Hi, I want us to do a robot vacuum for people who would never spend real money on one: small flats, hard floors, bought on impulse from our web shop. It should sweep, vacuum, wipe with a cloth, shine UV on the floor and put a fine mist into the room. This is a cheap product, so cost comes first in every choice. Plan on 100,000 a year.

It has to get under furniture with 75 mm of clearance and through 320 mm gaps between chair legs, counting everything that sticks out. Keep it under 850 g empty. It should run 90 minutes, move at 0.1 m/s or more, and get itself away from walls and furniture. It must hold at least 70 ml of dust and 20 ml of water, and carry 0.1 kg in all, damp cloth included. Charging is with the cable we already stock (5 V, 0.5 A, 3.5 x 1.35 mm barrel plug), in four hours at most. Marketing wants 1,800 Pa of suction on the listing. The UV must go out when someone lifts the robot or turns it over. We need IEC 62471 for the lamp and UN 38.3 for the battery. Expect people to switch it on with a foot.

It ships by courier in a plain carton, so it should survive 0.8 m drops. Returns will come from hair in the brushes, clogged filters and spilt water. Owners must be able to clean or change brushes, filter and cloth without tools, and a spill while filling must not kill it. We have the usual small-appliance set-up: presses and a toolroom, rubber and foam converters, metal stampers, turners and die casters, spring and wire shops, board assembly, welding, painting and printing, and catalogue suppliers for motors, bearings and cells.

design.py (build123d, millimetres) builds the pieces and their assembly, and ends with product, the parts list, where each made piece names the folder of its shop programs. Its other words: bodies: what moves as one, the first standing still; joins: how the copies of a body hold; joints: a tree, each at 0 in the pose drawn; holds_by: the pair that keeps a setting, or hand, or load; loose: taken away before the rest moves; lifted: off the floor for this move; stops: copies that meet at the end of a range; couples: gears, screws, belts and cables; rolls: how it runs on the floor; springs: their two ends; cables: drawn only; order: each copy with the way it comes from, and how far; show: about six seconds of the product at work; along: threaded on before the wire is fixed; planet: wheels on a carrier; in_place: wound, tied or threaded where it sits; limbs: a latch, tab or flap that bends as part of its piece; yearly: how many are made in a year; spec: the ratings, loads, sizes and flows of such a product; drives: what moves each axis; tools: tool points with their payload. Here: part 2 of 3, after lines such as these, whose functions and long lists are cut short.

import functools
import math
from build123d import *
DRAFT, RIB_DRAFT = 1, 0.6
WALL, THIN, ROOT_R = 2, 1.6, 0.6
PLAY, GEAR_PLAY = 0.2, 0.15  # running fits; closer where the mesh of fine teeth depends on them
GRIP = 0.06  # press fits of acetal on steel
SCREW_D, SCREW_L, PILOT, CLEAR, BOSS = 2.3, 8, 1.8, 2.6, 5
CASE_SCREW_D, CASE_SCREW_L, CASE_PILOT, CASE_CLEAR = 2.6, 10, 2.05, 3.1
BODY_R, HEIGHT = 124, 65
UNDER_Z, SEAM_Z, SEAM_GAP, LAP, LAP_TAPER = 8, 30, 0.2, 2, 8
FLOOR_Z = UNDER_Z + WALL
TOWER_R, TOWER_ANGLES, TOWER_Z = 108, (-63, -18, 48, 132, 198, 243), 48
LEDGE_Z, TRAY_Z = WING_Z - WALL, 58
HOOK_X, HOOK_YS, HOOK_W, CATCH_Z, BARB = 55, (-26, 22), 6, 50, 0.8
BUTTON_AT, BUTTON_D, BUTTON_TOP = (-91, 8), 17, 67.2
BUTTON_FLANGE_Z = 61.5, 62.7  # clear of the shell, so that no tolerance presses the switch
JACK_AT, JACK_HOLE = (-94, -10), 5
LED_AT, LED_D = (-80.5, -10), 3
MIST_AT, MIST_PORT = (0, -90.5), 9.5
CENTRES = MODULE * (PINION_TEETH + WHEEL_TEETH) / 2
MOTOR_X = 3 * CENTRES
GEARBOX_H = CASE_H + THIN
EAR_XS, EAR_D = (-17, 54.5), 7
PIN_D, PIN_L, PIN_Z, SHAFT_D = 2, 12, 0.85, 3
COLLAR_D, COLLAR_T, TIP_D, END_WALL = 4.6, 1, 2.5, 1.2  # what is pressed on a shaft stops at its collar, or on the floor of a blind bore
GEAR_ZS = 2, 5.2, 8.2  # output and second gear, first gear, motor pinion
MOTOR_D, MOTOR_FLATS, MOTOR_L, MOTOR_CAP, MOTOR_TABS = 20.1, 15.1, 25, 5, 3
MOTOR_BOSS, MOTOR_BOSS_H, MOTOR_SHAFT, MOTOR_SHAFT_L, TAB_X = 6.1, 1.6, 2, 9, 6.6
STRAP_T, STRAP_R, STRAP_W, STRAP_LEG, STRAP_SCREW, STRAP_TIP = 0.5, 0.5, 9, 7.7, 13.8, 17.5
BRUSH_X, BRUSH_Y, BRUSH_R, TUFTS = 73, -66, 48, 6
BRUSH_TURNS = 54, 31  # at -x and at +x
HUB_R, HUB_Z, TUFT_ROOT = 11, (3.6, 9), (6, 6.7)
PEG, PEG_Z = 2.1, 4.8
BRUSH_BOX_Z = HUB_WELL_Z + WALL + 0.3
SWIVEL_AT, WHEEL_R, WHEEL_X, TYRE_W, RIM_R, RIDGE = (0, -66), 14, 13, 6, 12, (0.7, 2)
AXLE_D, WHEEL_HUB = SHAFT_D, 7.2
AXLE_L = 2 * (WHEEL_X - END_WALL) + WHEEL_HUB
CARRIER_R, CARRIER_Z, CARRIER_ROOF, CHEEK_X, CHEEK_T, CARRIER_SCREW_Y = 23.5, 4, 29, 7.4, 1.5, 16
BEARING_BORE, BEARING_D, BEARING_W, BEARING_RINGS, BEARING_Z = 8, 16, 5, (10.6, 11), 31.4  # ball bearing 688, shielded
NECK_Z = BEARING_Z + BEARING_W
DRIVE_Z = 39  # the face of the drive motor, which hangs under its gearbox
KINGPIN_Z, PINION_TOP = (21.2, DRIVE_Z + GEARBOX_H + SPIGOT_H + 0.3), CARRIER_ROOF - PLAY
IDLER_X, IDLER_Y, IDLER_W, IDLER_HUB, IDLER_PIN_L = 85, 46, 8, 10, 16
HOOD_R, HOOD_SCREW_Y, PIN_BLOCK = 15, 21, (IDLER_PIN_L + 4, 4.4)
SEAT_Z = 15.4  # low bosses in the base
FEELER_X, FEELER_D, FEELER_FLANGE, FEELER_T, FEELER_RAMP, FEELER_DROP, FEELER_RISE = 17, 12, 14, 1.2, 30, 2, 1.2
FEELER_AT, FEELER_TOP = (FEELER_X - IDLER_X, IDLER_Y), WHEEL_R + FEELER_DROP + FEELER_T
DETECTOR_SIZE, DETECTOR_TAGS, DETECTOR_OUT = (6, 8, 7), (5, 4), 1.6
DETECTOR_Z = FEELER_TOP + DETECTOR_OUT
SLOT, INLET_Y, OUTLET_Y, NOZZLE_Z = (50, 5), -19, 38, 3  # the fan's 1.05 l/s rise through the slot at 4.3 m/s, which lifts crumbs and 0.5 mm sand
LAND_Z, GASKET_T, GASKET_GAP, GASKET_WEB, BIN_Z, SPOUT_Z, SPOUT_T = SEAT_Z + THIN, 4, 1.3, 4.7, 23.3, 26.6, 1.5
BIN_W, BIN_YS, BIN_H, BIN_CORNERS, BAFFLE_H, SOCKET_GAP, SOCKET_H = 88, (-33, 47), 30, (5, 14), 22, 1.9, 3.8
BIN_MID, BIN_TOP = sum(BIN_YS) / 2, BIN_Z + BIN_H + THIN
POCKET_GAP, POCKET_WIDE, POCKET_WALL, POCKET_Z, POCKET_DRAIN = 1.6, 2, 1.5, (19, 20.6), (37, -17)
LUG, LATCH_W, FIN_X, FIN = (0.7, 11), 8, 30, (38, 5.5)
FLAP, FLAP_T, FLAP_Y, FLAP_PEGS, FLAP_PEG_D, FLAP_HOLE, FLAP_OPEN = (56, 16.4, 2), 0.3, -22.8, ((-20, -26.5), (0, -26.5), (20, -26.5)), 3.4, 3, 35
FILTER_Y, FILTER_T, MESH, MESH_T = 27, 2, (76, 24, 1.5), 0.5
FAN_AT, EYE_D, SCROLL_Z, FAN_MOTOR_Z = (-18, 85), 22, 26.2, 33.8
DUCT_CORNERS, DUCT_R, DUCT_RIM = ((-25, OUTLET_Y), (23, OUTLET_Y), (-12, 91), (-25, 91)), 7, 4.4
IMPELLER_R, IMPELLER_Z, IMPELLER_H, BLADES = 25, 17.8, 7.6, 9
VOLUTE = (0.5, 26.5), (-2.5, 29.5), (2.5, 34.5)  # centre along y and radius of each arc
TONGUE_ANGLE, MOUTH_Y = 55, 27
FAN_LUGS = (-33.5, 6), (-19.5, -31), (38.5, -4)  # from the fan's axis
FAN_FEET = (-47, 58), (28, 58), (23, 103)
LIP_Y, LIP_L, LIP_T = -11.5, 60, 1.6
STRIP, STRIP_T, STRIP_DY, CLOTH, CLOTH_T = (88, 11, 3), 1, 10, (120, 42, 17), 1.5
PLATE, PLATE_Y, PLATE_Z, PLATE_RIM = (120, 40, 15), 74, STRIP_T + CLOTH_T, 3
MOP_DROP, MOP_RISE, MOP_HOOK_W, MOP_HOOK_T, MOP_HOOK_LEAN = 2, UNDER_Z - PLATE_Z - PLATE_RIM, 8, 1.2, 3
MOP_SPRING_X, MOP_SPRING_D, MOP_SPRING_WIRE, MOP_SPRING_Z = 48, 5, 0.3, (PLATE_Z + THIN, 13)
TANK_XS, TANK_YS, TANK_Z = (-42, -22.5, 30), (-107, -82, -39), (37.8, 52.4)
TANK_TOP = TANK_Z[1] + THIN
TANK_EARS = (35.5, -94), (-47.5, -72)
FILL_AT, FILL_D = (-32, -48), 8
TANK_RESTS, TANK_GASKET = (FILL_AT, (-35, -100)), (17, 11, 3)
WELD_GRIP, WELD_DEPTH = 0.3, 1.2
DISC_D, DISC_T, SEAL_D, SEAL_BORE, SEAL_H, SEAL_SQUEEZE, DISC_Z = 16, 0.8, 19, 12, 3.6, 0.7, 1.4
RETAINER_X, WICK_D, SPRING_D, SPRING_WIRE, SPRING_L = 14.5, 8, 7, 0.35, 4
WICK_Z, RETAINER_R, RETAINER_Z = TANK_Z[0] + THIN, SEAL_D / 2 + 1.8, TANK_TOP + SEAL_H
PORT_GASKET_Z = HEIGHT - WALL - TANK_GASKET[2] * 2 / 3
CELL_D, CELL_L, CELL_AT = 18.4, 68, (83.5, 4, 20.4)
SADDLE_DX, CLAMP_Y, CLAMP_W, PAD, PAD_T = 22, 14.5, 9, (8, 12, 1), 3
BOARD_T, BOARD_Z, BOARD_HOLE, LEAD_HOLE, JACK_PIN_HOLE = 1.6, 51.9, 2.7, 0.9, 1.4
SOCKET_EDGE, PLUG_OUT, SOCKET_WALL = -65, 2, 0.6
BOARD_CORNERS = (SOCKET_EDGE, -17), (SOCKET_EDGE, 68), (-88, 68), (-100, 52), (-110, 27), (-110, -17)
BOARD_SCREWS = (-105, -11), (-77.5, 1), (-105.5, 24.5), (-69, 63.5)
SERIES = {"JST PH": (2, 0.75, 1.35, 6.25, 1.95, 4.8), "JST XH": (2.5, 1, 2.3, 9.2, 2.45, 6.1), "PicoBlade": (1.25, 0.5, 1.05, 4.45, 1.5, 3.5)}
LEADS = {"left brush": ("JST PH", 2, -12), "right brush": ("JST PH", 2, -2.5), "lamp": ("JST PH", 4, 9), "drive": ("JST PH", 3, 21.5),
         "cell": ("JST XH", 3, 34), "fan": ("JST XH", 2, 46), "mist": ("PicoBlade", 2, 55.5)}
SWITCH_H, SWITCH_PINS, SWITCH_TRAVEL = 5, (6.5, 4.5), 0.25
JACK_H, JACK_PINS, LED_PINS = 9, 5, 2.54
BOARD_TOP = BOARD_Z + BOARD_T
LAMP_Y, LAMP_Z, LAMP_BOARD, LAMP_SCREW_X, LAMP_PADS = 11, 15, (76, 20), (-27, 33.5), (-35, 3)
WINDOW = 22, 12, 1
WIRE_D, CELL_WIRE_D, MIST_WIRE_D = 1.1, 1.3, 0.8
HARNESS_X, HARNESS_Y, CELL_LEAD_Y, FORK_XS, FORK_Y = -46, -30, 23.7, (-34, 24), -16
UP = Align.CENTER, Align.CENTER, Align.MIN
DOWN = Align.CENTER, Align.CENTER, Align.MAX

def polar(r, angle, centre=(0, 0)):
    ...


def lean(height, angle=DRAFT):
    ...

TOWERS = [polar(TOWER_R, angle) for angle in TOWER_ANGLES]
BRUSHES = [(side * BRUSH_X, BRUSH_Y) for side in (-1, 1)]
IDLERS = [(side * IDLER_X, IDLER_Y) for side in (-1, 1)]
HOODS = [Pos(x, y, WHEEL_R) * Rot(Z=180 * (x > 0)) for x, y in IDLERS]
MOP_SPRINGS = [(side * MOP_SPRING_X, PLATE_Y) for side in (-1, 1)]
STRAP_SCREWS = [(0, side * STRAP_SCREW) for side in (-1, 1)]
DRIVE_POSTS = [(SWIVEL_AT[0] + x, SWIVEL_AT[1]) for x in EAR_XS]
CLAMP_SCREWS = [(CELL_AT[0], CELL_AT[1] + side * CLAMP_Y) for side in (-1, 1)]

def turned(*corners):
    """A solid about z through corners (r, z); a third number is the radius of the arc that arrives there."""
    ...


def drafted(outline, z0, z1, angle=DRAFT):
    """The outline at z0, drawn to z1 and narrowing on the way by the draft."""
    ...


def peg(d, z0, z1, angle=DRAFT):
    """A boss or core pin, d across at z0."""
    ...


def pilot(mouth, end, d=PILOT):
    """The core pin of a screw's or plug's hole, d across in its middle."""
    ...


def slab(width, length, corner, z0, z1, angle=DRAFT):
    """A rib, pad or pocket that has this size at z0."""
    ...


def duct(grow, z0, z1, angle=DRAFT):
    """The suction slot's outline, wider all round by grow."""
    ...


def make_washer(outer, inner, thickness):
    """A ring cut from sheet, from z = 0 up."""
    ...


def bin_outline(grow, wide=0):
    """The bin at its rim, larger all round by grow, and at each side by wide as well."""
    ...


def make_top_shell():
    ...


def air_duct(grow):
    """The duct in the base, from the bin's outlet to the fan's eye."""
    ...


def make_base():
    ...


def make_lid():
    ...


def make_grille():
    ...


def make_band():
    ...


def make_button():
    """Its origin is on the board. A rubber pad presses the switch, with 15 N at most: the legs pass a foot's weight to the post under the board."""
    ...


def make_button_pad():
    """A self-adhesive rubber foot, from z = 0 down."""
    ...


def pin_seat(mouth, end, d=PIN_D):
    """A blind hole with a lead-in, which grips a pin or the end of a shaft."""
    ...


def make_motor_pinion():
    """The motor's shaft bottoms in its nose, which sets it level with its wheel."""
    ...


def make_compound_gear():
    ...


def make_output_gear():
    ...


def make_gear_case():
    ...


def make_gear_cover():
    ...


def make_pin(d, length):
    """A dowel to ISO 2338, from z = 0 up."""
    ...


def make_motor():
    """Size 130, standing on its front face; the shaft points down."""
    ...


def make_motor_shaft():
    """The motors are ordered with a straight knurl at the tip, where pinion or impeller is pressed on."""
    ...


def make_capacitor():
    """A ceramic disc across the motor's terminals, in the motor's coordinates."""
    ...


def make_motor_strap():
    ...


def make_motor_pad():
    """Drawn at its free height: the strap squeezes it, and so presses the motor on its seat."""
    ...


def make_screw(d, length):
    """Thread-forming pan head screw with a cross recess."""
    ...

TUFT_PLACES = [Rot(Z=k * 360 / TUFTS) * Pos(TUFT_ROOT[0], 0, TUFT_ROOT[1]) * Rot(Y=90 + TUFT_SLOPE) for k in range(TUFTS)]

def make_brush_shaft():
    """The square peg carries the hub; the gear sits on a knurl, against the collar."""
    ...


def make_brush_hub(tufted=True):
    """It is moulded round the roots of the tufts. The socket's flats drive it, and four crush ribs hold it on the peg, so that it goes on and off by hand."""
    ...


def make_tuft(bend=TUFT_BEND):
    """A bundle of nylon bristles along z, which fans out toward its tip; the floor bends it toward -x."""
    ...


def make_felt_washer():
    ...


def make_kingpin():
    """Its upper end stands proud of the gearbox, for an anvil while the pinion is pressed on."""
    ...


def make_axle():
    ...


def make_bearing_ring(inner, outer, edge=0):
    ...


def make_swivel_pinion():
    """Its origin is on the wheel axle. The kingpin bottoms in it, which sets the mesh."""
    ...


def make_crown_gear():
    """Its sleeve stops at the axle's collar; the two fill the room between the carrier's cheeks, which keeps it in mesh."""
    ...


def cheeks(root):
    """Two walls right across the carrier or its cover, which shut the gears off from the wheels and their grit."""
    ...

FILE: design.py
def make_carrier():
    inner, top = CARRIER_R - 1.5, CARRIER_ROOF + THIN
    with BuildPart() as carrier:
        add(peg(2 * CARRIER_R, WHEEL_R, top))
        add(peg(2 * inner, WHEEL_R, CARRIER_ROOF), mode=Mode.SUBTRACT)
        neck = (BEARING_BORE + GRIP) / 2  # the bearing's inner ring is pressed on it, down to the shoulder
        add(turned((0, top), (neck + 1, top), (neck + 1, BEARING_Z), (neck, BEARING_Z), (neck, NECK_Z - 0.4), (neck - 0.4, NECK_Z), (0, NECK_Z)))
        add(cheeks(CARRIER_ROOF + 0.5))
        with GridLocations(0, 2 * CARRIER_SCREW_Y, 1, 2):
            add(peg(BOSS, WHEEL_R - 1, CARRIER_ROOF + 0.5, -DRAFT))
            add(peg(PILOT, WHEEL_R - 1, WHEEL_R + 6.4, 0), mode=Mode.SUBTRACT)
            add(peg(2.4, WHEEL_R + 7.4, top, -DRAFT), mode=Mode.SUBTRACT)
        add(peg(SHAFT_D + PLAY, CARRIER_ROOF, NECK_Z, -RIB_DRAFT), mode=Mode.SUBTRACT)
        with Locations((0, 0, NECK_Z)):
            CounterSinkHole(SHAFT_D / 2, SHAFT_D / 2 + 0.6, 1, 90)
        with Locations((0, 0, WHEEL_R)):
            Cylinder((AXLE_D + PLAY) / 2, 2 * WHEEL_X, rotation=(0, 90, 0), mode=Mode.SUBTRACT)
    return carrier.part


def make_carrier_cover():
    floor, seat = CARRIER_Z + THIN, WHEEL_R - 1
    with BuildPart() as cover:
        add(turned((0, CARRIER_Z), (CARRIER_R - 1.9, CARRIER_Z), (CARRIER_R - 0.2, CARRIER_Z + 2), (CARRIER_R, WHEEL_R), (CARRIER_R - 1.5, WHEEL_R), (CARRIER_R - 1.7, floor + 0.8), (CARRIER_R - 2.4, floor), (0, floor)))
        add(cheeks(floor - 0.5))
        with GridLocations(2 * WHEEL_X, 0, 2, 1):
            add(slab(TYRE_W + 1, 24, 1, floor, CARRIER_Z, 0), mode=Mode.SUBTRACT)
        with GridLocations(0, 2 * CARRIER_SCREW_Y, 1, 2):
            add(peg(8, WHEEL_R - PLAY, floor - 0.5, -DRAFT))
            add(peg(BOSS + 0.15, seat, WHEEL_R, -10), mode=Mode.SUBTRACT)  # the carrier's bosses centre it
            add(peg(5.2, seat - THIN, CARRIER_Z, -DRAFT), mode=Mode.SUBTRACT)
            add(peg(CLEAR, seat, seat - THIN, 0), mode=Mode.SUBTRACT)
        with Locations((0, 0, WHEEL_R)):
            Cylinder((AXLE_D + PLAY) / 2, 2 * WHEEL_X, rotation=(0, 90, 0), mode=Mode.SUBTRACT)
    return cover.part


def webbed_wheel(rim, width, hub, hole):
    """A wheel about z with a web in its middle; rim: its corners from the middle plane outward."""
    r, sleeve = hole / 2, hole / 2 + THIN
    half = [*rim, (rim[-1][0] - 1.2, width / 2), (rim[-1][0] - 1.4, THIN / 2), (sleeve + 0.2, THIN / 2), (sleeve, hub / 2), (r + 0.3, hub / 2), (r, hub / 2 - 0.3)]
    return turned(*half, *[(r, -z) for r, z in half[::-1] if z])


def make_drive_wheel():
    """The axle bottoms in it; its closed end is toward +z."""
    with BuildPart() as wheel:
        add(webbed_wheel([(RIM_R + RIDGE[0], RIDGE[1] / 2), (RIM_R, RIDGE[1] / 2), (RIM_R, TYRE_W / 2)], TYRE_W, WHEEL_HUB, TIP_D - GRIP))
        add(peg(TIP_D + 1, WHEEL_HUB / 2, WHEEL_HUB / 2 - END_WALL, 0))
    return wheel.part


def make_tyre():
    """It is stretched over the wheel's ridge."""
    seat = RIM_R - 0.3
    half = [(seat + RIDGE[0], RIDGE[1] / 2), (seat, RIDGE[1] / 2), (seat, TYRE_W / 2), (WHEEL_R - 0.6, TYRE_W / 2), (WHEEL_R, TYRE_W / 2 - 0.6)]
    with BuildPart() as tyre:
        add(turned(*half, *[(r, -z) for r, z in half[::-1]]))
        with PolarLocations(WHEEL_R + 0.2, 24, 7.5):  # tread
            Cylinder(0.6, TYRE_W, mode=Mode.SUBTRACT)
    return tyre.part


def make_idler():
    with BuildPart() as wheel:
        add(webbed_wheel([(WHEEL_R, 0), (WHEEL_R - 0.05, IDLER_W / 2 - 0.6), (WHEEL_R - 0.6, IDLER_W / 2)], IDLER_W, IDLER_HUB, PIN_D + PLAY))
    return wheel.part


def feeler_cap(grow):
    """The room in an idler's hood for the feeler's flange, and above it the pocket that grips the switch; larger all round by grow."""
    with BuildPart() as room:
        with Locations((FEELER_X, 0)):
            add(peg(FEELER_FLANGE + 1.2 + 2 * grow, FEELER_TOP + FEELER_RISE - WHEEL_R + grow, 0, -DRAFT))
            add(slab(*[size - GRIP + 2 * grow for size in DETECTOR_SIZE[:2]], 0, DETECTOR_Z + DETECTOR_SIZE[2] - WHEEL_R + grow, 0, -RIB_DRAFT))
    return room.part


def make_idler_hood():
    """Its origin is on the idler's axis; it holds the pin down and keeps dirt out of the body. The left one holds the floor switch."""
    width, ear, roof = IDLER_HUB + 0.6, SEAT_Z - WHEEL_R, DETECTOR_Z + DETECTOR_SIZE[2] - WHEEL_R

    def dome(grow, z0):
        with BuildPart() as solid:
            with Locations((0, 0, -0.4)):
                Cylinder(HOOD_R + 0.2 + grow, 2 * width, rotation=(0, 90, 0))
            add(slab(width + 2 * grow, 60, 0, z0, 20), mode=Mode.INTERSECT)
        return solid.part

    with BuildPart() as hood:
        add(dome(THIN - 0.2, 0))
        add(slab(*PIN_BLOCK, 0, 0, 2.6))
        add(slab(EAR_D, 2 * HOOD_SCREW_Y + EAR_D, EAR_D, 0, ear + THIN))
        add(feeler_cap(THIN - 0.2))
        add(dome(0, 0), mode=Mode.SUBTRACT)
        add(feeler_cap(0), mode=Mode.SUBTRACT)
        with Locations((FEELER_X, 0)):  # window for the switch's tags
            add(slab(3, DETECTOR_TAGS[0] + 1.4, 0, roof, roof + THIN, 0), mode=Mode.SUBTRACT)
        Cylinder(PIN_D / 2, IDLER_PIN_L + 0.4, rotation=(0, 90, 0), mode=Mode.SUBTRACT)
        with GridLocations(0, 2 * HOOD_SCREW_Y, 1, 2):
            Hole(CLEAR / 2)
    return hood.part


def make_feeler():
    """A cup that the switch's spring holds on the floor. Its flat cone rides over joints in the floor from any side, and its stem carries the plunger."""
    r, t, tip, flange = FEELER_D / 2, FEELER_T, 4, FEELER_TOP - FEELER_T
    nose, foot = polar(tip, FEELER_RAMP - 90, (0, tip)), r - lean(flange)
    rim = nose[1] + lean(foot - nose[0], FEELER_RAMP)
    return turned((0, 0), (*nose, -tip), (foot, rim), (r, flange), (FEELER_FLANGE / 2, flange), (FEELER_FLANGE / 2, FEELER_TOP), (r - t, FEELER_TOP),
                  (foot - t, rim + t / 2), (1.4, THIN), (1.2, FEELER_TOP), (0, FEELER_TOP))


def make_floor_switch():
    """A detector switch with its plunger down and its tags up. It closes when the plunger is pushed in by 1 of its 3.6."""
    with BuildPart() as body:
        Box(*DETECTOR_SIZE, align=UP)
        Cylinder(1, DETECTOR_SIZE[2] - 0.7, align=UP, mode=Mode.SUBTRACT)
        with Locations((0, 0, DETECTOR_SIZE[2])), GridLocations(0, DETECTOR_TAGS[0], 1, 2):
            Box(2, 0.4, DETECTOR_TAGS[1], align=UP)
    return body.part


def make_floor_switch_plunger():
    """Drawn pushed in by 2, as it is while the robot stands."""
    with BuildPart() as plunger:
        with Locations((0, 0, -DETECTOR_OUT)):
            Cylinder(0.9, DETECTOR_SIZE[2] - 0.5, align=UP)
    return plunger.part


# ---------------------------------------------------------------- air path

def volute(grow, mouth):
    """The room round the impeller, wider by grow; it opens toward +y and ends at mouth."""
    (y0, r0), (y1, r1), (y2, r2) = VOLUTE
    tongue = polar(r0, TONGUE_ANGLE)[0] - grow
    with BuildSketch() as outline:
        with BuildLine():
            start = tongue, y0 + math.sqrt((r0 + grow) ** 2 - tongue ** 2)
            RadiusArc(start, (0, y0 + r0 + grow), -r0 - grow)
            CenterArc((0, y1), r1 + grow, 90, 180)
            CenterArc((0, y2), r2 + grow, 270, 90)
            Polyline((r2 + grow, y2), (r2 + grow, mouth), (tongue, mouth), start)
        make_face()
    return outline.sketch


def scroll_flange(lug):
    with BuildSketch() as outline:
        add(volute(THIN, MOUTH_Y))
        for x, y in FAN_LUGS:
            SlotCenterPoint((0.9 * x, 0.9 * y), (x, y), lug)
    return outline.sketch


def make_fan_housing():
    """It roofs the duct, carries the bin's outlet and forms the scroll."""
    with BuildPart() as housing:
        with BuildSketch(Plane.XY.offset(SEAT_Z)):
            add(air_duct(DUCT_RIM))
            with Locations(FAN_AT):
                add(volute(THIN + 1.2, MOUTH_Y + 1))
                with Locations(*FAN_LUGS):
                    Circle(EAR_D / 2 + 0.5)
            for x, y in FAN_FEET:
                SlotCenterPoint(((3 * x + FAN_AT[0]) / 4, (3 * y + FAN_AT[1]) / 4), (x, y), EAR_D + 1)
        extrude(amount=THIN)
        with BuildPart():  # lip round the duct's wall, which locates and seals it
            add(drafted(air_duct(2.9), SEAT_Z, SEAT_Z - 1.5, 2))
            add(drafted(air_duct(1.55), SEAT_Z, SEAT_Z - 1.5, -5), mode=Mode.SUBTRACT)
        with Locations(FAN_AT):
            add(drafted(scroll_flange(BOSS), SCROLL_Z, LAND_Z, -DRAFT))
            add(drafted(volute(0, MOUTH_Y + 3), LAND_Z, SCROLL_Z, -DRAFT), mode=Mode.SUBTRACT)
            add(peg(EYE_D, LAND_Z, SEAT_Z, 0), mode=Mode.SUBTRACT)
            with Locations(*FAN_LUGS):
                add(pilot(SCROLL_Z, LAND_Z), mode=Mode.SUBTRACT)
        with Locations((0, OUTLET_Y)):
            add(duct(SPOUT_T, SPOUT_Z, LAND_Z, -RIB_DRAFT))
            add(duct(0, SPOUT_Z, SEAT_Z, -RIB_DRAFT), mode=Mode.SUBTRACT)
        with Locations(*FAN_FEET):
            Hole(CLEAR / 2)
    return housing.part


def make_fan_cover():
    top = SCROLL_Z + THIN
    with BuildPart() as cover:
        add(drafted(scroll_flange(EAR_D), SCROLL_Z, top, 0))
        add(drafted(volute(0, MOUTH_Y), SCROLL_Z, SCROLL_Z - 1, 5))  # lip that centres it in the scroll
        add(drafted(volute(-1.1, MOUTH_Y + 1), SCROLL_Z, SCROLL_Z - 1, -5), mode=Mode.SUBTRACT)
        add(peg(MOTOR_D + 2, FAN_MOTOR_Z, top, -2))
        add(slab(BOSS - 0.4, 2 * STRAP_SCREW + BOSS - 0.4, BOSS, FAN_MOTOR_Z, top, -DRAFT))
        add(peg(MOTOR_D + 2 - 2 * THIN, FAN_MOTOR_Z - THIN, SCROLL_Z, -2), mode=Mode.SUBTRACT)
        Hole(MOTOR_BOSS / 2 + 0.05, FAN_MOTOR_Z)
        with Locations(*STRAP_SCREWS):
            Hole(PILOT / 2, FAN_MOTOR_Z)
        with Locations(*FAN_LUGS):
            Hole(CLEAR / 2, FAN_MOTOR_Z)
    return cover.part


def make_impeller():
    """Backward-curved blades hang under the disc; it turns anticlockwise, seen from above."""
    disc, hub_top, tip = IMPELLER_H - 1.2, FAN_MOTOR_Z - MOTOR_BOSS_H - 0.8 - IMPELLER_Z, FAN_MOTOR_Z - MOTOR_SHAFT_L - IMPELLER_Z
    with BuildSketch() as blade:
        with BuildLine():
            line = RadiusArc((EYE_D / 2, 0), polar(IMPELLER_R - 0.8, -42), 20)
        SlotArc(line, 1.2)
    with BuildPart() as impeller:
        add(peg(2 * IMPELLER_R, IMPELLER_H, disc, 0))
        add(peg(5.6, disc, hub_top))
        with PolarLocations(0, BLADES):
            add(drafted(blade.sketch, disc, 0))
        add(peg(5.6, disc, tip - THIN, 45))  # the shaft bottoms in this nose
        add(pin_seat(hub_top, tip, MOTOR_SHAFT), mode=Mode.SUBTRACT)
    return impeller.part


def make_gasket():
    """Soft foam that hugs a spout, drawn at its free size; the two press back with about 6 N."""
    with BuildPart() as gasket:
        add(duct(GASKET_GAP + GASKET_WEB, 0, GASKET_T, 0))
        add(duct(GASKET_GAP, 0, GASKET_T, 0), mode=Mode.SUBTRACT)
    return gasket.part


def chimney(grow, foot):
    """The way up through the bin's floor, wider by grow: a socket for the spout, and then no wider than the slot."""
    with BuildPart() as way:
        with Locations((0, INLET_Y)):
            add(duct(SOCKET_GAP + grow, foot, SOCKET_H + grow))
            add(duct(grow, BAFFLE_H, SOCKET_H, -RIB_DRAFT))
    return way.part


def make_bin():
    """Air rises through the chimney, drops its dirt, passes the filter and leaves through the floor. The spouts let it in one way round only."""
    side = BIN_W / 2
    with BuildPart() as box:
        add(drafted(bin_outline(0), BIN_H, 0))
        with Locations((0, BIN_MID)):  # lugs for the cover's latches
            add(slab(BIN_W + 2 * LUG[0], LATCH_W + 4, 0, BIN_H, BIN_H - LUG[1], RIB_DRAFT))
        add(drafted(bin_outline(-THIN), BIN_H, THIN), mode=Mode.SUBTRACT)
        add(chimney(THIN, THIN))
        with Locations(*FLAP_PEGS):  # each on a rib from the chimney to the wall
            add(slab(1.2, 11, 0, BAFFLE_H, THIN, -RIB_DRAFT))
            add(peg(FLAP_PEG_D, BAFFLE_H + 2, THIN, -RIB_DRAFT))
        add(chimney(0, 0), mode=Mode.SUBTRACT)
        with Locations((0, OUTLET_Y)):
            add(duct(SOCKET_GAP, 0, THIN, 0), mode=Mode.SUBTRACT)
        with Locations((0, FILTER_Y)):
            with GridLocations(0, FILTER_T + 1.6, 1, 2):  # guides for the filter
                add(slab(BIN_W - 3, 1.4, 0, THIN, THIN + 2, RIB_DRAFT))
                with GridLocations(2 * (side - 2.6), 0, 2, 1):
                    add(slab(3.4, 1.4, 0, THIN, BIN_H - 4, RIB_DRAFT))
    return box.part


def make_flap():
    """It is stretched over three pegs and lies on the chimney, so that no dirt falls back; about 50 Pa lift it."""
    with BuildPart() as flap:
        with BuildSketch():
            with Locations((0, FLAP_Y)):
                RectangleRounded(*FLAP)
            with Locations(*FLAP_PEGS):
                Circle(FLAP_HOLE / 2, mode=Mode.SUBTRACT)
        extrude(amount=FLAP_T)
    return flap.part


def latch_windows():
    """The mould reaches the latches' barbs through these."""
    with BuildPart() as windows:
        with Locations((0, BIN_MID)):
            with GridLocations(BIN_W + 2 * LUG[0] - 1.1, 0, 2, 1):
                add(slab(1.2, LATCH_W, 0, -LUG[1] - 0.1, THIN + 1, -2.5))
    return windows.part


def make_bin_cover():
    face, barb = BIN_W / 2 + LUG[0] + 0.05, -LUG[1] - 0.1
    latch = [(face, 0.5), (face, barb), (face - 0.75, barb), (face - 0.75, barb - 0.5), (face + 0.3, barb - 2.4), (face + 1.3, barb - 2.4), (face + 2, 0.5)]
    with BuildPart() as cover:
        with BuildSketch():
            add(bin_outline(0))
            with Locations((0, BIN_MID)):
                RectangleRounded(2 * (face + 2.1), LATCH_W + 6, 1)
        extrude(amount=THIN)
        add(drafted(bin_outline(-THIN - 0.1), 0, -2.5, 5))  # sealing lip
        add(drafted(bin_outline(-THIN - 1.4), 0, -2.5, -DRAFT), mode=Mode.SUBTRACT)
        with Locations((0, sum(HOOK_YS) / 2)), GridLocations(2 * FIN_X, 0, 2, 1):  # grips, between the lid's ribs
            add(slab(1.4, FIN[0], 0, THIN, THIN + FIN[1]))
        with Locations((0, BIN_MID)):
            with BuildPart(mode=Mode.PRIVATE) as arm:
                with BuildSketch(Plane.XZ):
                    Polygon(*latch, align=None)
                extrude(amount=LATCH_W, both=True)
                add(slab(2 * BIN_W, LATCH_W, 0, 0.5, barb - 3), mode=Mode.INTERSECT)
            with PolarLocations(0, 2):
                add(arm.part)
        add(latch_windows(), mode=Mode.SUBTRACT)
    return cover.part


FILTER_H = BIN_H - THIN - 0.1
FILTER_W = BIN_W - 2 * THIN - 0.2


def make_filter_frame():
    """It lies flat here; its lower edge is on y = 0."""
    top, foot = FILTER_W / 2, FILTER_W / 2 - lean(FILTER_H)
    right = [(foot, 0), (top - 0.05, FILTER_H - 2.7), (top - 1.6, FILTER_H - 2.7), (top - 1.6, FILTER_H)]
    with BuildPart() as frame:
        with BuildSketch():
            Polygon(*right, *[(-x, y) for x, y in right[::-1]], align=None)
            with Locations((0, FILTER_H / 2)):
                with GridLocations(18, 0, 4, 1):
                    RectangleRounded(16, FILTER_H - 10, 1.5, mode=Mode.SUBTRACT)
        extrude(amount=FILTER_T)
    return frame.part


LIP_SECTION = [(-2.4, FLOOR_Z + 1.4), (-2.4, FLOOR_Z), (-LIP_T / 2, FLOOR_Z), (-LIP_T / 2, UNDER_Z), (-1.3, UNDER_Z), (-0.6, UNDER_Z - 1.4), (-0.6, 0),
               (0.2, 0), (0.6, UNDER_Z - 1.4), (1.3, UNDER_Z), (LIP_T / 2, UNDER_Z), (LIP_T / 2, FLOOR_Z), (2.4, FLOOR_Z), (2.4, FLOOR_Z + 1.4)]


def make_floor_lip():
    """Its barb is pulled through the slot behind the suction mouth."""
    with BuildPart() as lip:
        with BuildSketch(Plane.YZ):
            Polygon(*LIP_SECTION, align=None)
        extrude(amount=LIP_L / 2, both=True)
    return lip.part


def make_pad(width, length, corner, thickness):
    """A flat piece cut from sheet."""
    with BuildPart() as pad:
        with BuildSketch():
            RectangleRounded(width, length, corner)
        extrude(amount=thickness)
    return pad.part


# ---------------------------------------------------------------- mop

MOP_BARB_Z = FLOOR_Z + MOP_DROP - PLATE_Z
MOP_NECK_X = PLATE[0] / 2 - MOP_HOOK_T - lean(MOP_BARB_Z - PLATE_RIM, MOP_HOOK_LEAN)


def mop_windows():
    """The mould reaches the hooks' barbs through these. Their round ends lie clear of the hooks' roots"""
    with BuildPart() as windows:
        with GridLocations(2 * MOP_NECK_X - WALL, 0, 2, 1):
            add(slab(WALL, MOP_HOOK_W + 2 * WALL, 0.8, MOP_BARB_Z, 0, -MOP_HOOK_LEAN))
    return windows.part


def make_mop_plate():
    """It floats on two springs, between its rim and the barbs of its two hooks. These point inward: they close as peeling the cloth bows the plate."""
    end, neck = PLATE[0] / 2, MOP_NECK_X
    hook = [(end - MOP_HOOK_T, PLATE_RIM), (neck, MOP_BARB_Z), (neck - 0.75, MOP_BARB_Z), (neck - 0.75, MOP_BARB_Z + 0.5), (neck + 0.2, MOP_BARB_Z + 2.4),
            (neck + MOP_HOOK_T - 0.1, MOP_BARB_Z + 2.4), (end, PLATE_RIM)]
    with BuildPart() as plate:
        add(slab(*PLATE, PLATE_RIM, 0))
        add(slab(PLATE[0] - 2 * MOP_HOOK_T, PLATE[1] - 2 * MOP_HOOK_T, PLATE[2] - MOP_HOOK_T, PLATE_RIM, THIN), mode=Mode.SUBTRACT)
        with GridLocations(2 * MOP_SPRING_X, 0, 2, 1):
            add(peg(MOP_SPRING_D - 2 * MOP_SPRING_WIRE - PLAY, THIN, PLATE_RIM + 0.6, 2))
            add(peg(1.8, PLATE_RIM + 0.6, THIN, 2), mode=Mode.SUBTRACT)
        with BuildPart(mode=Mode.PRIVATE) as arm:
            with BuildSketch(Plane.XZ):
                Polygon(*hook, align=None)
            extrude(amount=MOP_HOOK_W, both=True)
            add(slab(2 * PLATE[0], MOP_HOOK_W, 0, PLATE_RIM, MOP_BARB_Z + 3, RIB_DRAFT), mode=Mode.INTERSECT)
        with PolarLocations(0, 2):
            add(arm.part)
        add(mop_windows(), mode=Mode.SUBTRACT)
    return plate.part


def make_mop_spring():
    """The two press the cloth on the floor with 0.5 N, whatever its thickness: more would take the tyres' grip."""
    return make_washer(MOP_SPRING_D, MOP_SPRING_D - 2 * MOP_SPRING_WIRE, MOP_SPRING_Z[1] - MOP_SPRING_Z[0])


# ---------------------------------------------------------------- mist unit

def tank_outline(inset):
    """A bar under the mist port, with a lobe that reaches back under the lid."""
    (x0, x1, x2), (y0, y1, y2) = TANK_XS, TANK_YS
    corners = [(x0 + inset, y0 + inset), (x2 - inset, y0 + inset), (x2 - inset, y1 - inset), (x1 - inset, y1 - inset), (x1 - inset, y2 - inset), (x0 + inset, y2 - inset)]
    with BuildSketch() as outline:
        Polygon(*corners, align=None)
        for k, corner in enumerate(corners):
            fillet(outline.vertices().sort_by_distance((*corner, 0))[0], 2 + inset if k == 3 else 6 - inset)
    return outline.sketch


def make_tank():
    low, rim = TANK_Z
    with BuildPart() as tank:
        add(drafted(tank_outline(0), rim - THIN, low))
        with BuildSketch(Plane.XY.offset(rim)):
            add(tank_outline(0))
            for x, y in TANK_EARS:
                SlotCenterPoint((x - math.copysign(5, x), y), (x, y), EAR_D)
        extrude(amount=-THIN)
        add(drafted(tank_outline(THIN - 0.1), rim, low + THIN), mode=Mode.SUBTRACT)
        with Locations(MIST_AT):  # the spring lies in a sump, so that the wick reaches the floor
            add(peg(WICK_D + 2 * THIN, low, low - SPRING_L))
            add(peg(WICK_D + PLAY, WICK_Z, WICK_Z - SPRING_L), mode=Mode.SUBTRACT)
            with PolarLocations(WICK_D / 2 + 1.45, 4, 45):  # ribs that guide the wick; water passes between them
                add(slab(2.4, 1.3, 0, low + THIN, rim - 2.5, RIB_DRAFT))
        with Locations(*[(x, y, rim) for x, y in TANK_EARS]):
            Hole(CLEAR / 2)
    return tank.part

def make_tank_cover():
    rim, cup = TANK_Z[1], TANK_TOP + SEAL_H
    with BuildPart() as cover:
        with BuildSketch(Plane.XY.offset(rim)):
            add(tank_outline(0))
            with Locations(MIST_AT):
                Circle(RETAINER_R)
        extrude(amount=THIN)
        # shear joint for the ultrasonic weld: the tongue's tip enters the tank, and its root is wider by WELD_GRIP, which melts
        add(drafted(tank_outline(THIN - 0.1 - WELD_GRIP), rim, rim - WELD_DEPTH))
        add(drafted(tank_outline(THIN), rim, rim - WELD_DEPTH - 1, 2))
        add(drafted(tank_outline(THIN + 1.2), rim, rim - WELD_DEPTH - 1, -2), mode=Mode.SUBTRACT)
        with Locations(MIST_AT):
            add(peg(SEAL_D + 3.6, TANK_TOP, cup - PLAY))
            add(slab(2 * RETAINER_X + BOSS - 0.4, BOSS - 0.4, BOSS, TANK_TOP, cup))
            add(peg(SEAL_D + 1, TANK_TOP, cup, -DRAFT), mode=Mode.SUBTRACT)
            add(peg(WICK_D + 0.4, TANK_TOP, rim, 0), mode=Mode.SUBTRACT)
            with GridLocations(2 * RETAINER_X, 0, 2, 1):  # blind bosses, so that the tank stays tight
                add(peg(BOSS - 0.4, rim, cup - SCREW_L - 0.2))
                add(pilot(cup, cup - SCREW_L + 0.9), mode=Mode.SUBTRACT)
        with Locations(FILL_AT):
            add(peg(FILL_D + 3, TANK_TOP, TRAY_Z))
            add(pilot(TRAY_Z, rim, FILL_D), mode=Mode.SUBTRACT)
            add(peg(FILL_D + 0.7, TRAY_Z, TRAY_Z - 0.5, 45), mode=Mode.SUBTRACT)  # lead-in for the plug
    return cover.part


def make_disc_seal():
    """Drawn at its free height: the retainer squeezes it."""
    inner, outer, top = SEAL_BORE / 2, SEAL_D / 2, SEAL_H + SEAL_SQUEEZE
    with BuildPart() as seal:
        add(turned((inner, 0), (outer, 0), (outer, top), (inner, top), (inner, DISC_Z + DISC_T), (DISC_D / 2, DISC_Z + DISC_T), (DISC_D / 2, DISC_Z), (inner, DISC_Z)))
    return seal.part


def make_atomiser():
    """A perforated steel plate under a piezo ring."""
    with BuildPart() as disc:
        add(turned((0, 0), (DISC_D / 2, 0), (DISC_D / 2, DISC_T), (3.8, DISC_T), (3.8, 0.2), (2, 0.2), (0, 0.5)))
    return disc.part


def lead_groove():
    """The way for the disc's leads under the retainer; the seal closes it."""
    with BuildPart() as groove:
        with Locations((0, RETAINER_R)):
            add(slab(2, 2 * RETAINER_R, 0, 0, MIST_WIRE_D + 0.1, 3))
    return groove.part


def make_retainer():
    land, top = PORT_GASKET_Z - RETAINER_Z, HEIGHT - WALL - 0.5 - RETAINER_Z
    with BuildPart() as retainer:
        with BuildSketch():
            Circle(RETAINER_R)
            SlotCenterToCenter(2 * RETAINER_X, EAR_D)
        extrude(amount=WALL)
        add(peg(TANK_GASKET[0], land, WALL, -DRAFT))  # land for the gasket
        add(peg(TANK_GASKET[1], land, top))  # collar under the port
        add(peg(MIST_PORT - 0.7, 0, top, -DRAFT), mode=Mode.SUBTRACT)
        add(lead_groove(), mode=Mode.SUBTRACT)
        with GridLocations(2 * RETAINER_X, 0, 2, 1):
            Hole(CLEAR / 2)
    return retainer.part


def make_tank_gasket():
    """Closed-cell foam at its free height. One lies round the fill neck, under the tray, the other round the collar under the mist port."""
    return make_washer(*TANK_GASKET)


def make_wick():
    with BuildPart() as wick:
        Cylinder(WICK_D / 2, TANK_TOP + DISC_Z - WICK_Z, align=UP)
    return wick.part


def make_wick_spring():
    return make_washer(SPRING_D, SPRING_D - 2 * SPRING_WIRE, SPRING_L)


def make_fill_plug():
    r = FILL_D / 2 + 0.2
    with BuildPart() as plug:
        add(turned((r - 1.5, -3.8), (r - 0.6, -3.8), (r, -2.8), (r, 0), (r + 1.4, 0), (r + 1.4, 1.2), (0, 1.2), (0, 0), (r - 1.6, 0)))
        add(slab(8, 1.4, 1.4, 1.2, 2.6, 3))  # grip
        with Locations((0, 1.7)):  # the tank's only vent, which opens outside the body
            add(peg(1.3, 0, 1.2, 0), mode=Mode.SUBTRACT)
    return plug.part


# ---------------------------------------------------------------- electrics

def make_cell():
    """Along z from its middle; its sleeve also covers the protection board and the thermistor."""
    with BuildPart() as cell:
        Cylinder(CELL_D / 2, CELL_L)
        fillet(cell.edges().filter_by(GeomType.CIRCLE), 0.8)
    return cell.part


CLAMP_INSIDE = (CELL_D / 2 - 0.1, CELL_D / 2 + PAD_T * 2 / 3), (CELL_D / 2 + 0.5, 0)


def make_cell_clamp():
    """Its origin is on the cell's axis."""
    (_, roof), (inner, _) = CLAMP_INSIDE
    right = [*CLAMP_INSIDE, (CLAMP_Y + 3.5, 0), (CLAMP_Y + 3.5, THIN), (inner + THIN, THIN), (inner + 1, roof + THIN)]
    with BuildPart() as clamp:
        with BuildSketch(Plane.YZ):
            Polygon(*right, *[(-y, z) for y, z in right[::-1]], align=None)
        extrude(amount=CLAMP_W, both=True)
        add(slab(CLAMP_W, 2 * CLAMP_Y + 7, 2, 0, roof + THIN), mode=Mode.INTERSECT)
        with GridLocations(0, 2 * CLAMP_Y, 1, 2):
            Hole(CLEAR / 2)
    return clamp.part


def socket_pins(name):
    """From pin 1 on."""
    series, ways, y = LEADS[name]
    pitch, _, _, front, *_ = SERIES[series]
    return [(SOCKET_EDGE - front, y + ((ways - 1) / 2 - k) * pitch) for k in range(ways)]


def make_main_board():
    with BuildPart() as board:
        with BuildSketch():
            Polygon(*BOARD_CORNERS, align=None)
            for spots, d in ((BOARD_SCREWS, BOARD_HOLE), *[(socket_pins(name), SERIES[series][1]) for name, (series, *_) in LEADS.items()]):
                with Locations(*spots):
                    Circle(d / 2, mode=Mode.SUBTRACT)
            for spot, grid, d in ((BUTTON_AT, (*SWITCH_PINS, 2, 2), 1.1), (JACK_AT, (JACK_PINS, 0, 2, 1), JACK_PIN_HOLE), (LED_AT, (LED_PINS, 0, 2, 1), LEAD_HOLE)):
                with Locations(spot), GridLocations(*grid):
                    Circle(d / 2, mode=Mode.SUBTRACT)
        extrude(amount=BOARD_T)
    return board.part


def make_lamp_board():
    """Its parts stand on top here; it is fitted upside down, over the window."""
    with BuildPart() as board:
        Box(*LAMP_BOARD, BOARD_T, align=UP)
        with Locations(*[(x, 0) for x in LAMP_SCREW_X]):
            Hole(BOARD_HOLE / 2)
        with Locations((LAMP_PADS[0], 0)), GridLocations(0, LAMP_PADS[1], 1, 2):
            Hole(LEAD_HOLE / 2)
    return board.part


def make_window():
    with BuildPart() as window:
        Box(*WINDOW, align=UP)
    return window.part


def make_socket(name):
    """Its origin is on the board, in the middle of its mouth, which opens toward +x; a slot takes the plug's key."""
    series, ways, _ = LEADS[name]
    pitch, hole, back, front, margin, height = SERIES[series]
    width, inward = (ways - 1) * pitch + 2 * margin, (Align.MAX, Align.CENTER, Align.MIN)
    with BuildPart() as socket:
        Box(back + front, width, height, align=inward)
        with Locations((0, 0, SOCKET_WALL)):
            Box(0.7 * front, width - 2 * SOCKET_WALL, height - 2 * SOCKET_WALL, align=inward, mode=Mode.SUBTRACT)
            Box(0.7 * front, width - 2 * margin, height, align=inward, mode=Mode.SUBTRACT)
        with Locations((-front, 0)), GridLocations(0, pitch, 1, ways):
            Box(0.64 * hole, 0.64 * hole, 3.4, align=DOWN)
    return socket.part


def make_plug(name):
    """In its socket's coordinates."""
    series, ways, _ = LEADS[name]
    pitch, _, _, front, margin, height = SERIES[series]
    width, wall, inward = (ways - 1) * pitch + 2 * margin, SOCKET_WALL - 0.02, (Align.MAX, Align.CENTER, Align.MIN)
    with BuildPart() as plug:
        with Locations((0, 0, wall)):
            Box(0.7 * front, width - 2 * wall, height - 2 * wall, align=inward)
            Box(0.7 * front, width - 2 * margin - PLAY, height - wall, align=inward)
            with Locations((PLUG_OUT, 0)):
                Box(PLUG_OUT, width, height - wall, align=inward)
    return plug.part


def make_switch_body():
    """Tactile switch 6 x 6."""
    with BuildPart() as body:
        Box(6, 6, 3.5, align=UP)
        with Locations((0, 0, 3.5)):
            Cylinder(1.85, 2.6, mode=Mode.SUBTRACT)
        with Locations((0, 0, 1.3)), GridLocations(*SWITCH_PINS, 2, 2):
            Box(0.55, 0.7, 4.8, align=DOWN)
    return body.part


def make_switch_plunger():
    with BuildPart() as plunger:
        with Locations((0, 0, SWITCH_H)):
            Cylinder(1.75, 2.3, align=DOWN)
    return plunger.part


def make_charging_socket():
    """Upright socket for a 3.5 x 1.35 barrel plug."""
    with BuildPart() as socket:
        Box(7, 6, JACK_H - 2, align=UP)
        Cylinder(2.9, JACK_H, align=UP)
        add(turned((0.65, 1.5), (1.9, 1.5), (1.9, JACK_H), (0, JACK_H), (0, JACK_H - 1.5), (0.65, JACK_H - 2)), mode=Mode.SUBTRACT)
        with GridLocations(JACK_PINS, 0, 2, 1):
            Box(0.3, 1.1, 3.2, align=DOWN)
    return socket.part


def make_status_lamp():
    """A 3 mm LED on a spacer."""
    top, r = HEIGHT - 1.5 - BOARD_TOP, LED_D / 2
    with BuildPart() as lamp:
        add(turned((0, 0), (2, 0), (2, top - 4.2), (r, top - 4.2), (r, top - r), (0, top, -r)))
        with GridLocations(LED_PINS, 0, 2, 1):
            Box(0.5, 0.5, 3.2, align=DOWN)
    return lamp.part


# ---------------------------------------------------------------- places

GEARBOXES = {"left brush": Pos(*BRUSHES[0], BRUSH_BOX_Z) * Rot(Z=90), "right brush": Pos(*BRUSHES[1], BRUSH_BOX_Z) * Rot(Z=90),
             "drive": Pos(*SWIVEL_AT, DRIVE_Z + GEARBOX_H) * Rot(X=180)}
MOTORS = {**{name: box * Pos(MOTOR_X, 0, GEARBOX_H) for name, box in GEARBOXES.items()}, "fan": Pos(*FAN_AT, FAN_MOTOR_Z)}
HUBS = [Pos(spot) * Rot(Z=turn) for spot, turn in zip(BRUSHES, BRUSH_TURNS)]
AXLE = Pos(*SWIVEL_AT, WHEEL_R)
ACROSS, FLIP = Rot(Y=90), Rot(X=180)
SOCKETS = {name: Pos(SOCKET_EDGE, y, BOARD_Z) * FLIP for name, (*_, y) in LEADS.items()}
FLOOR_SWITCH = Pos(*FEELER_AT, DETECTOR_Z)
FILTER = Pos(0, FILTER_Y + FILTER_T / 2, BIN_Z + THIN) * Rot(X=90)
SCREW_GROUPS = {
    **{name + " strap": [motor * Pos(x, y, STRAP_T) for x, y in STRAP_SCREWS] for name, motor in MOTORS.items()},
    **{name: [GEARBOXES[name] * Pos(x, 0, GEARBOX_H) for x in EAR_XS] for name in ("left brush", "right brush")},
    "drive": [Pos(*spot, DRIVE_Z + 2 * THIN) for spot in DRIVE_POSTS],
    "carrier": [Pos(SWIVEL_AT) * Pos(0, side * CARRIER_SCREW_Y, WHEEL_R - 1 - THIN) * FLIP for side in (-1, 1)],
    "hoods": [Pos(x, y + side * HOOD_SCREW_Y, SEAT_Z + THIN) for x, y in IDLERS for side in (-1, 1)],
    "lamp": [Pos(x, LAMP_Y, LAMP_Z + BOARD_T) for x in LAMP_SCREW_X],
    "cell": [Pos(*spot, CELL_AT[2] + THIN) for spot in CLAMP_SCREWS],
    "fan housing": [Pos(*spot, LAND_Z) for spot in FAN_FEET],
    "fan cover": [Pos(FAN_AT) * Pos(*spot, SCROLL_Z + THIN) for spot in FAN_LUGS],
    "retainer": [Pos(MIST_AT) * Pos(side * RETAINER_X, 0, RETAINER_Z + WALL) for side in (-1, 1)],
    "tank": [Pos(*spot, TANK_Z[1]) for spot in TANK_EARS],
    "board": [Pos(*spot, BOARD_TOP) for spot in BOARD_SCREWS],
}

if __name__ == "__main__":
    gear_case, gear_cover, gear_pin = make_gear_case(), make_gear_cover(), make_pin(PIN_D, PIN_L)
    output_gear, compound_gear, motor_pinion = make_output_gear(), make_compound_gear(), make_motor_pinion()
    motor, motor_shaft, strap, motor_pad, capacitor = make_motor(), make_motor_shaft(), make_motor_strap(), make_motor_pad(), make_capacitor()
    brush_shaft, hub, tuft, felt = make_brush_shaft(), make_brush_hub(), make_tuft(), make_felt_washer()
    wheel, tyre, idler, idler_pin, hood = make_drive_wheel(), make_tyre(), make_idler(), make_pin(PIN_D, IDLER_PIN_L), make_idler_hood()
    gasket, tank_gasket, strip, mop_spring = make_gasket(), make_tank_gasket(), make_pad(*STRIP, STRIP_T), make_mop_spring()
    socket, plug = make_socket("left brush"), make_plug("left brush")
    screw, case_screw = make_screw(SCREW_D, SCREW_L), make_screw(CASE_SCREW_D, CASE_SCREW_L)
    geared = [MOTORS[name] for name in GEARBOXES]
    brush_sockets = SOCKETS["left brush"], SOCKETS["right brush"]
    assembly = Compound(children=[
        Location() * make_base(),  # Base-1
        Location() * make_top_shell(),  # Top shell-1
        Location() * make_lid(),  # Lid-1
        Location() * make_grille(),  # Grille-1
        Location() * make_band(),  # Band-1
        Pos(*BUTTON_AT, BOARD_TOP) * make_button(),  # Button-1
        Pos(*BUTTON_AT, BUTTON_FLANGE_Z[0]) * make_button_pad(),  # Button pad-1
        *[box * gear_case for box in GEARBOXES.values()],  # Gear case
        *[box * gear_cover for box in GEARBOXES.values()],  # Gear cover
        *[box * Pos(k * CENTRES, 0, PIN_Z) * gear_pin for box in GEARBOXES.values() for k in (1, 2)],  # Gear pin
        *[box * Pos(Z=GEAR_ZS[0]) * output_gear for box in GEARBOXES.values()],  # Output gear
        *[box * Pos(k * CENTRES, 0, GEAR_ZS[k - 1]) * compound_gear for box in GEARBOXES.values() for k in (1, 2)],  # Compound gear
        *[box * Pos(MOTOR_X, 0, GEAR_ZS[2]) * motor_pinion for box in GEARBOXES.values()],  # Motor pinion
        *[place * motor for place in geared],  # Gear motor
        *[place * motor_shaft for place in geared],  # Gear motor shaft
        MOTORS["fan"] * motor,  # Fan motor-1
        MOTORS["fan"] * motor_shaft,  # Fan motor shaft-1
        *[place * strap for place in MOTORS.values()],  # Motor strap
        *[place * Pos(Z=MOTOR_L) * motor_pad for place in MOTORS.values()],  # Motor pad
        *[place * capacitor for place in MOTORS.values()],  # Suppression capacitor
        *[place * Pos(Z=PEG_Z) * brush_shaft for place in HUBS],  # Brush shaft
        *[place * hub for place in HUBS],  # Brush hub
        *[place * spoke * tuft for place in HUBS for spoke in TUFT_PLACES],  # Bristle tuft
        *[Pos(*spot, HUB_Z[1]) * felt for spot in BRUSHES],  # Felt washer
        Pos(*SWIVEL_AT, KINGPIN_Z[0]) * make_kingpin(),  # Kingpin-1
        Pos(*SWIVEL_AT, BEARING_Z) * make_bearing_ring(BEARING_RINGS[1], BEARING_D, 0.3),  # Swivel bearing outer ring-1
        Pos(*SWIVEL_AT, BEARING_Z) * make_bearing_ring(BEARING_BORE, BEARING_RINGS[0]),  # Swivel bearing inner ring-1
        Pos(SWIVEL_AT) * make_carrier(),  # Carrier-1
        Pos(SWIVEL_AT) * make_carrier_cover(),  # Carrier cover-1
        AXLE * make_swivel_pinion(),  # Swivel pinion-1
        AXLE * Rot(Y=-90) * make_crown_gear(),  # Crown gear-1
        AXLE * Pos(X=-AXLE_L / 2) * ACROSS * make_axle(),  # Axle-1
        *[AXLE * Pos(X=side * WHEEL_X) * Rot(Y=side * 90) * wheel for side in (-1, 1)],  # Drive wheel
        *[AXLE * Pos(X=side * WHEEL_X) * ACROSS * tyre for side in (-1, 1)],  # Tyre
        *[Pos(*spot, WHEEL_R) * ACROSS * idler for spot in IDLERS],  # Idler wheel
        *[place * Pos(X=-IDLER_PIN_L / 2) * ACROSS * idler_pin for place in HOODS],  # Idler pin
        *[place * hood for place in HOODS],  # Idler hood
        Pos(FEELER_AT) * make_feeler(),  # Floor feeler-1
        FLOOR_SWITCH * make_floor_switch(),  # Floor switch-1
        FLOOR_SWITCH * make_floor_switch_plunger(),  # Floor switch plunger-1
        Location() * make_fan_housing(),  # Fan housing-1
        Pos(FAN_AT) * make_fan_cover(),  # Fan cover-1
        Pos(*FAN_AT, IMPELLER_Z) * make_impeller(),  # Impeller-1
        *[Pos(0, y, POCKET_Z[1]) * gasket for y in (INLET_Y, OUTLET_Y)],  # Bin gasket
        Pos(Z=BIN_Z) * make_bin(),  # Dust bin-1
        Pos(Z=BIN_Z + BAFFLE_H) * make_flap(),  # Bin flap-1
        Pos(Z=BIN_Z + BIN_H) * make_bin_cover(),  # Bin cover-1
        FILTER * make_filter_frame(),  # Filter frame-1
        FILTER * Pos(0, FILTER_H / 2, FILTER_T) * make_pad(*MESH, MESH_T),  # Filter-1
        Pos(Y=LIP_Y) * make_floor_lip(),  # Floor lip-1
        Pos(0, PLATE_Y, PLATE_Z) * make_mop_plate(),  # Mop plate-1
        *[Pos(*spot, MOP_SPRING_Z[0]) * mop_spring for spot in MOP_SPRINGS],  # Mop spring
        *[Pos(0, PLATE_Y + side * STRIP_DY, CLOTH_T) * strip for side in (-1, 1)],  # Hook strip
        Pos(Y=PLATE_Y) * make_pad(*CLOTH, CLOTH_T),  # Mop cloth-1
        Location() * make_tank(),  # Tank-1
        Location() * make_tank_cover(),  # Tank cover-1
        Pos(*MIST_AT, WICK_Z - SPRING_L) * make_wick_spring(),  # Wick spring-1
        Pos(*MIST_AT, WICK_Z) * make_wick(),  # Wick-1
        Pos(*MIST_AT, TANK_TOP) * make_disc_seal(),  # Disc seal-1
        Pos(*MIST_AT, TANK_TOP + DISC_Z) * make_atomiser(),  # Atomiser disc-1
        Pos(*MIST_AT, RETAINER_Z) * make_retainer(),  # Disc retainer-1
        *[place * tank_gasket for place in (Pos(*FILL_AT, TANK_TOP), Pos(*MIST_AT, PORT_GASKET_Z))],  # Tank gasket
        Pos(*FILL_AT, TRAY_Z) * make_fill_plug(),  # Fill plug-1
        Pos(CELL_AT) * ACROSS * make_cell(),  # Cell-1
        Pos(CELL_AT) * make_cell_clamp(),  # Cell clamp-1
        Pos(CELL_AT) * Pos(Z=CELL_D / 2 - PAD_T / 3) * make_pad(*PAD, PAD_T),  # Cell pad-1
        Pos(Z=BOARD_Z) * make_main_board(),  # Main board-1
        Pos(*BUTTON_AT, BOARD_TOP) * make_switch_body(),  # Tactile switch-1
        Pos(*BUTTON_AT, BOARD_TOP) * make_switch_plunger(),  # Switch plunger-1
        Pos(*JACK_AT, BOARD_TOP) * make_charging_socket(),  # Charging socket-1
        Pos(*LED_AT, BOARD_TOP) * make_status_lamp(),  # Status LED-1
        *[place * socket for place in brush_sockets],  # Lead socket
        *[place * plug for place in brush_sockets],  # Lead plug
        SOCKETS["lamp"] * make_socket("lamp"),  # Lamp socket-1
        SOCKETS["lamp"] * make_plug("lamp"),  # Lamp plug-1
        SOCKETS["drive"] * make_socket("drive"),  # Drive socket-1
        SOCKETS["drive"] * make_plug("drive"),  # Drive plug-1
        SOCKETS["cell"] * make_socket("cell"),  # Cell socket-1
        SOCKETS["cell"] * make_plug("cell"),  # Cell plug-1
        SOCKETS["fan"] * make_socket("fan"),  # Fan socket-1
        SOCKETS["fan"] * make_plug("fan"),  # Fan plug-1
        SOCKETS["mist"] * make_socket("mist"),  # Mist socket-1
        SOCKETS["mist"] * make_plug("mist"),  # Mist plug-1
        Pos(0, LAMP_Y, LAMP_Z + BOARD_T) * FLIP * make_lamp_board(),  # UV lamp board-1
        Pos(0, LAMP_Y, FLOOR_Z - WINDOW[2]) * make_window(),  # Lamp window-1
        *[place * screw for group in SCREW_GROUPS.values() for place in group],  # Screw
        *[Pos(*spot, TOWER_Z - WALL) * FLIP * case_screw for spot in TOWERS],  # Case screw
    ])


# ---------------------------------------------------------------- wiring

def wire(colour, *corners, d=WIRE_D):
    """One core along straight runs, with a bend of 3.3 diameters at each corner."""
    points = [Vector(corner) for corner in corners]
    ways = [(b - a).normalized() for a, b in zip(points, points[1:])]
    through = [(points[0], ways[0])]
    for point, before, after in zip(points[1:], ways, ways[1:]):
        back = 3.3 * d * math.tan(math.radians(before.get_angle(after) / 2))
        through += [(point - before * back, before), (point + after * back, after)]
    through.append((points[-1], ways[-1]))
    return {"d": d, "finish": colour + " plastic", "through": [["chassis", [round(v, 2) for v in p], [round(v, 3) for v in way]] for p, way in through]}


def leads():
    """Each core drops from its plug to a level of its own. Those that cross the base lie edge to edge in its forks, under the bin's pocket."""
    def drop(name, way, z, d=WIRE_D):
        y, start, top = socket_pins(name)[way][1], SOCKET_EDGE + PLUG_OUT, BOARD_Z - SERIES[LEADS[name][0]][5] / 2
        return [(start, y, top), (start + 3.5 * d, y, top), (start + 3.5 * d, y, z)]

    def across(name, way, z):
        corners = drop(name, way, z)
        return [*corners, (HARNESS_X, corners[-1][1], z), (HARNESS_X, HARNESS_Y, z)]

    level = lambda n, d=WIRE_D: FLOOR_Z + 1.9 + n * (d + 0.1)
    cores = []
    for k, colour in enumerate(("red", "black")):
        side = 2 * k - 1
        tab = {name: (place * Pos(side * TAB_X * (-1 if name == "right brush" else 1), 0, MOTOR_L + 2.1)).position for name, place in MOTORS.items()}
        t, z = tab["drive"], level(k)
        cores.append(wire(colour, *across("drive", 2 * k, z), (t.X, HARNESS_Y, z), (t.X, t.Y + 1, z)))
        t, z, x = tab["right brush"], level(2 + k), 52.5 - 1.5 * k
        cores.append(wire(colour, *across("right brush", k, z), (x, HARNESS_Y, z), (x, HARNESS_Y, 32), (x + 9, t.Y, 42), (x + 9, t.Y, t.Z), (t.X - 1, t.Y, t.Z)))
        t, start = tab["left brush"], drop("left brush", k, 35 + 2 * k)
        x, _, z = start[-1]
        cores.append(wire(colour, *start, (x, t.Y, z), (x, t.Y, t.Z), (t.X + 1, t.Y, t.Z)))
        t, start, y = tab["fan"], drop("fan", k, 36 - 1.5 * k), FAN_AT[1] + 9 + 1.5 * k
        x, _, z = start[-1]
        cores.append(wire(colour, *start, (x, 66 + 3 * k, z), (x, 66 + 3 * k, t.Z), (x + 19 - k, y, t.Z), (t.X, y, t.Z), (t.X, t.Y + 1, t.Z)))
        y, z = LAMP_Y + side * LAMP_PADS[1] / 2, FLOOR_Z + 0.6
        cores.append(wire(colour, *drop("lamp", 1 - k, z), (LAMP_PADS[0], y, z), (LAMP_PADS[0], y, LAMP_Z)))
        t = (FLOOR_SWITCH * Pos(0, side * DETECTOR_TAGS[0] / 2, DETECTOR_SIZE[2] + 2.2 + 1.2 * k)).position
        start, x = drop("lamp", 2 + k, t.Z), t.X - 5
        cores.append(wire("yellow", *start, (x, start[0][1], t.Z), (x, t.Y, t.Z), (t.X - 1, t.Y, t.Z)))
        start, x, y, top = drop("mist", k, 39 + k, MIST_WIRE_D), -53 - k, MIST_AT[1] + 15.5 + k, RETAINER_Z + MIST_WIRE_D / 2 + 0.05
        _, y0, z = start[-1]
        cores.append(wire(colour, *start, (x, y0, z), (x, y, z), (x, y, top), (side * 0.45, y, top), (side * 0.45, MIST_AT[1] + 6.3, top),
                          (side * 0.45, MIST_AT[1] + 4.4, TANK_TOP + DISC_Z + DISC_T), d=MIST_WIRE_D))
    for k, colour in enumerate(("red", "black", "white")):
        z, x = level(2 - k, CELL_WIRE_D), CELL_AT[0] - CELL_L / 2 + 4
        start, skin = drop("cell", k, z, CELL_WIRE_D), CELL_AT[1] + math.sqrt((CELL_D / 2) ** 2 - (CELL_AT[2] - z) ** 2)
        cores.append(wire(colour, *start, (HARNESS_X - 6, start[0][1], z), (HARNESS_X + 5, CELL_LEAD_Y, z), (x, CELL_LEAD_Y, z), (x, skin, z), d=CELL_WIRE_D))
    return cores


# ---------------------------------------------------------------- product

def made(name, material="ABS", finish="white plastic"):
    return {name: {"folder": name.lower().replace(" ", "_"), "material": material, "finish": finish}}


def bought(name, what, material, finish, grams):
    return {name: {"bought": what, "material": material, "finish": finish, "grams": grams}}


def copies(name, first, last):
    return [f"{name}-{k}" for k in range(first, last + 1)]


def screws(group):
    names = list(SCREW_GROUPS)
    before = sum(len(SCREW_GROUPS[name]) for name in names[:names.index(group)])
    return copies("Screw", before + 1, before + len(SCREW_GROUPS[group]))


def put(names, way=(0, 0, 1), travel=70):
    return {"put": [names] if isinstance(names, str) else names, "from": list(way), "travel": travel}


def hinge(name, at, axis=(0, 0, 1), on="chassis"):
    return {"name": name, "type": "hinge", "on": on, "moves": name, "at": list(at), "axis": list(axis)}


def gearmotor_steps(n, name):
    """Built on the case; the motor gets its pinion once it stands in the cover."""
    up, down = ((0, 0, -1), (0, 0, 1)) if name == "drive" else ((0, 0, 1), (0, 0, -1))
    shaft = "Kingpin-1" if name == "drive" else f"Brush shaft-{n}"
    return [{"group": name + " output", "steps": [{"put": [shaft]}, put(f"Output gear-{n}", down, 30)]},
            {"group": name + " cover", "steps": [{"put": [f"Gear cover-{n}"]}, put([f"Gear motor-{n}", f"Gear motor shaft-{n}"], up, 20), put(f"Motor pinion-{n}", down, 20)]},
            {"group": name + " gearmotor", "steps": [
                {"put": [f"Gear case-{n}"]}, put(copies("Gear pin", 2 * n - 1, 2 * n), up, 20), put(f"@{name} output", up, 30), put(f"Compound gear-{2 * n - 1}", up, 20),
                put(f"Compound gear-{2 * n}", up, 20), put(f"@{name} cover", up, 40), put(f"Motor pad-{n}", up, 10), put(f"Motor strap-{n}", up, 35),
                put(screws(name + " strap"), up, 40), put(f"Suppression capacitor-{n}", up, 10)]}]


def brush(n):
    return [f"Brush hub-{n}", *copies("Bristle tuft", (n - 1) * TUFTS + 1, n * TUFTS)]


def connector(name, lead, amps, grams):
    series, ways, _ = LEADS[lead]
    return {**bought(name + " socket", f"{series} board socket, side entry, {ways} ways, {amps} A", "PA6", "white plastic", grams),
            **bought(name + " plug", f"{series} crimp plug, {ways} ways, {amps} A", "PA6", "white plastic", round(0.7 * grams, 2))}


BELOW = 0, 0, -1
PAIRS = [(f"{name} socket-{n}", f"{name} plug-{n}") for name, n in (("Lead", 1), ("Lead", 2), ("Lamp", 1), ("Drive", 1), ("Fan", 1), ("Mist", 1), ("Cell", 1))]
BOARD_SOCKETS, PLUGS = (list(names) for names in zip(*PAIRS))
BEARING = ["Swivel bearing outer ring-1", "Swivel bearing inner ring-1"]
OUTPUTS = {"left brush": "left brush", "right brush": "right brush", "drive": "kingpin"}
GEAR_MOTOR = "small brushed DC motor 130, 3.7 V, 6500 rpm, 0.8 W, knurled shaft"
FAN_MOTOR = "small brushed DC motor 130, 3.7 V, 13000 rpm, 1.1 W, knurled shaft"
TACTILE = "tactile switch 6 x 6 x 5, through-hole, 1.6 N"
DETECTOR = "plunger detector switch 8 x 6 x 7, normally open, 0.3 N, 3.6 travel, 30 V 0.1 A, solder tags"
MOTOR_RPM, MOTOR_RATED, MOTOR_STALL = 6500, 0.0006, 0.0032  # rpm and N m at 0.2 A, N m at the stall's 0.9 A
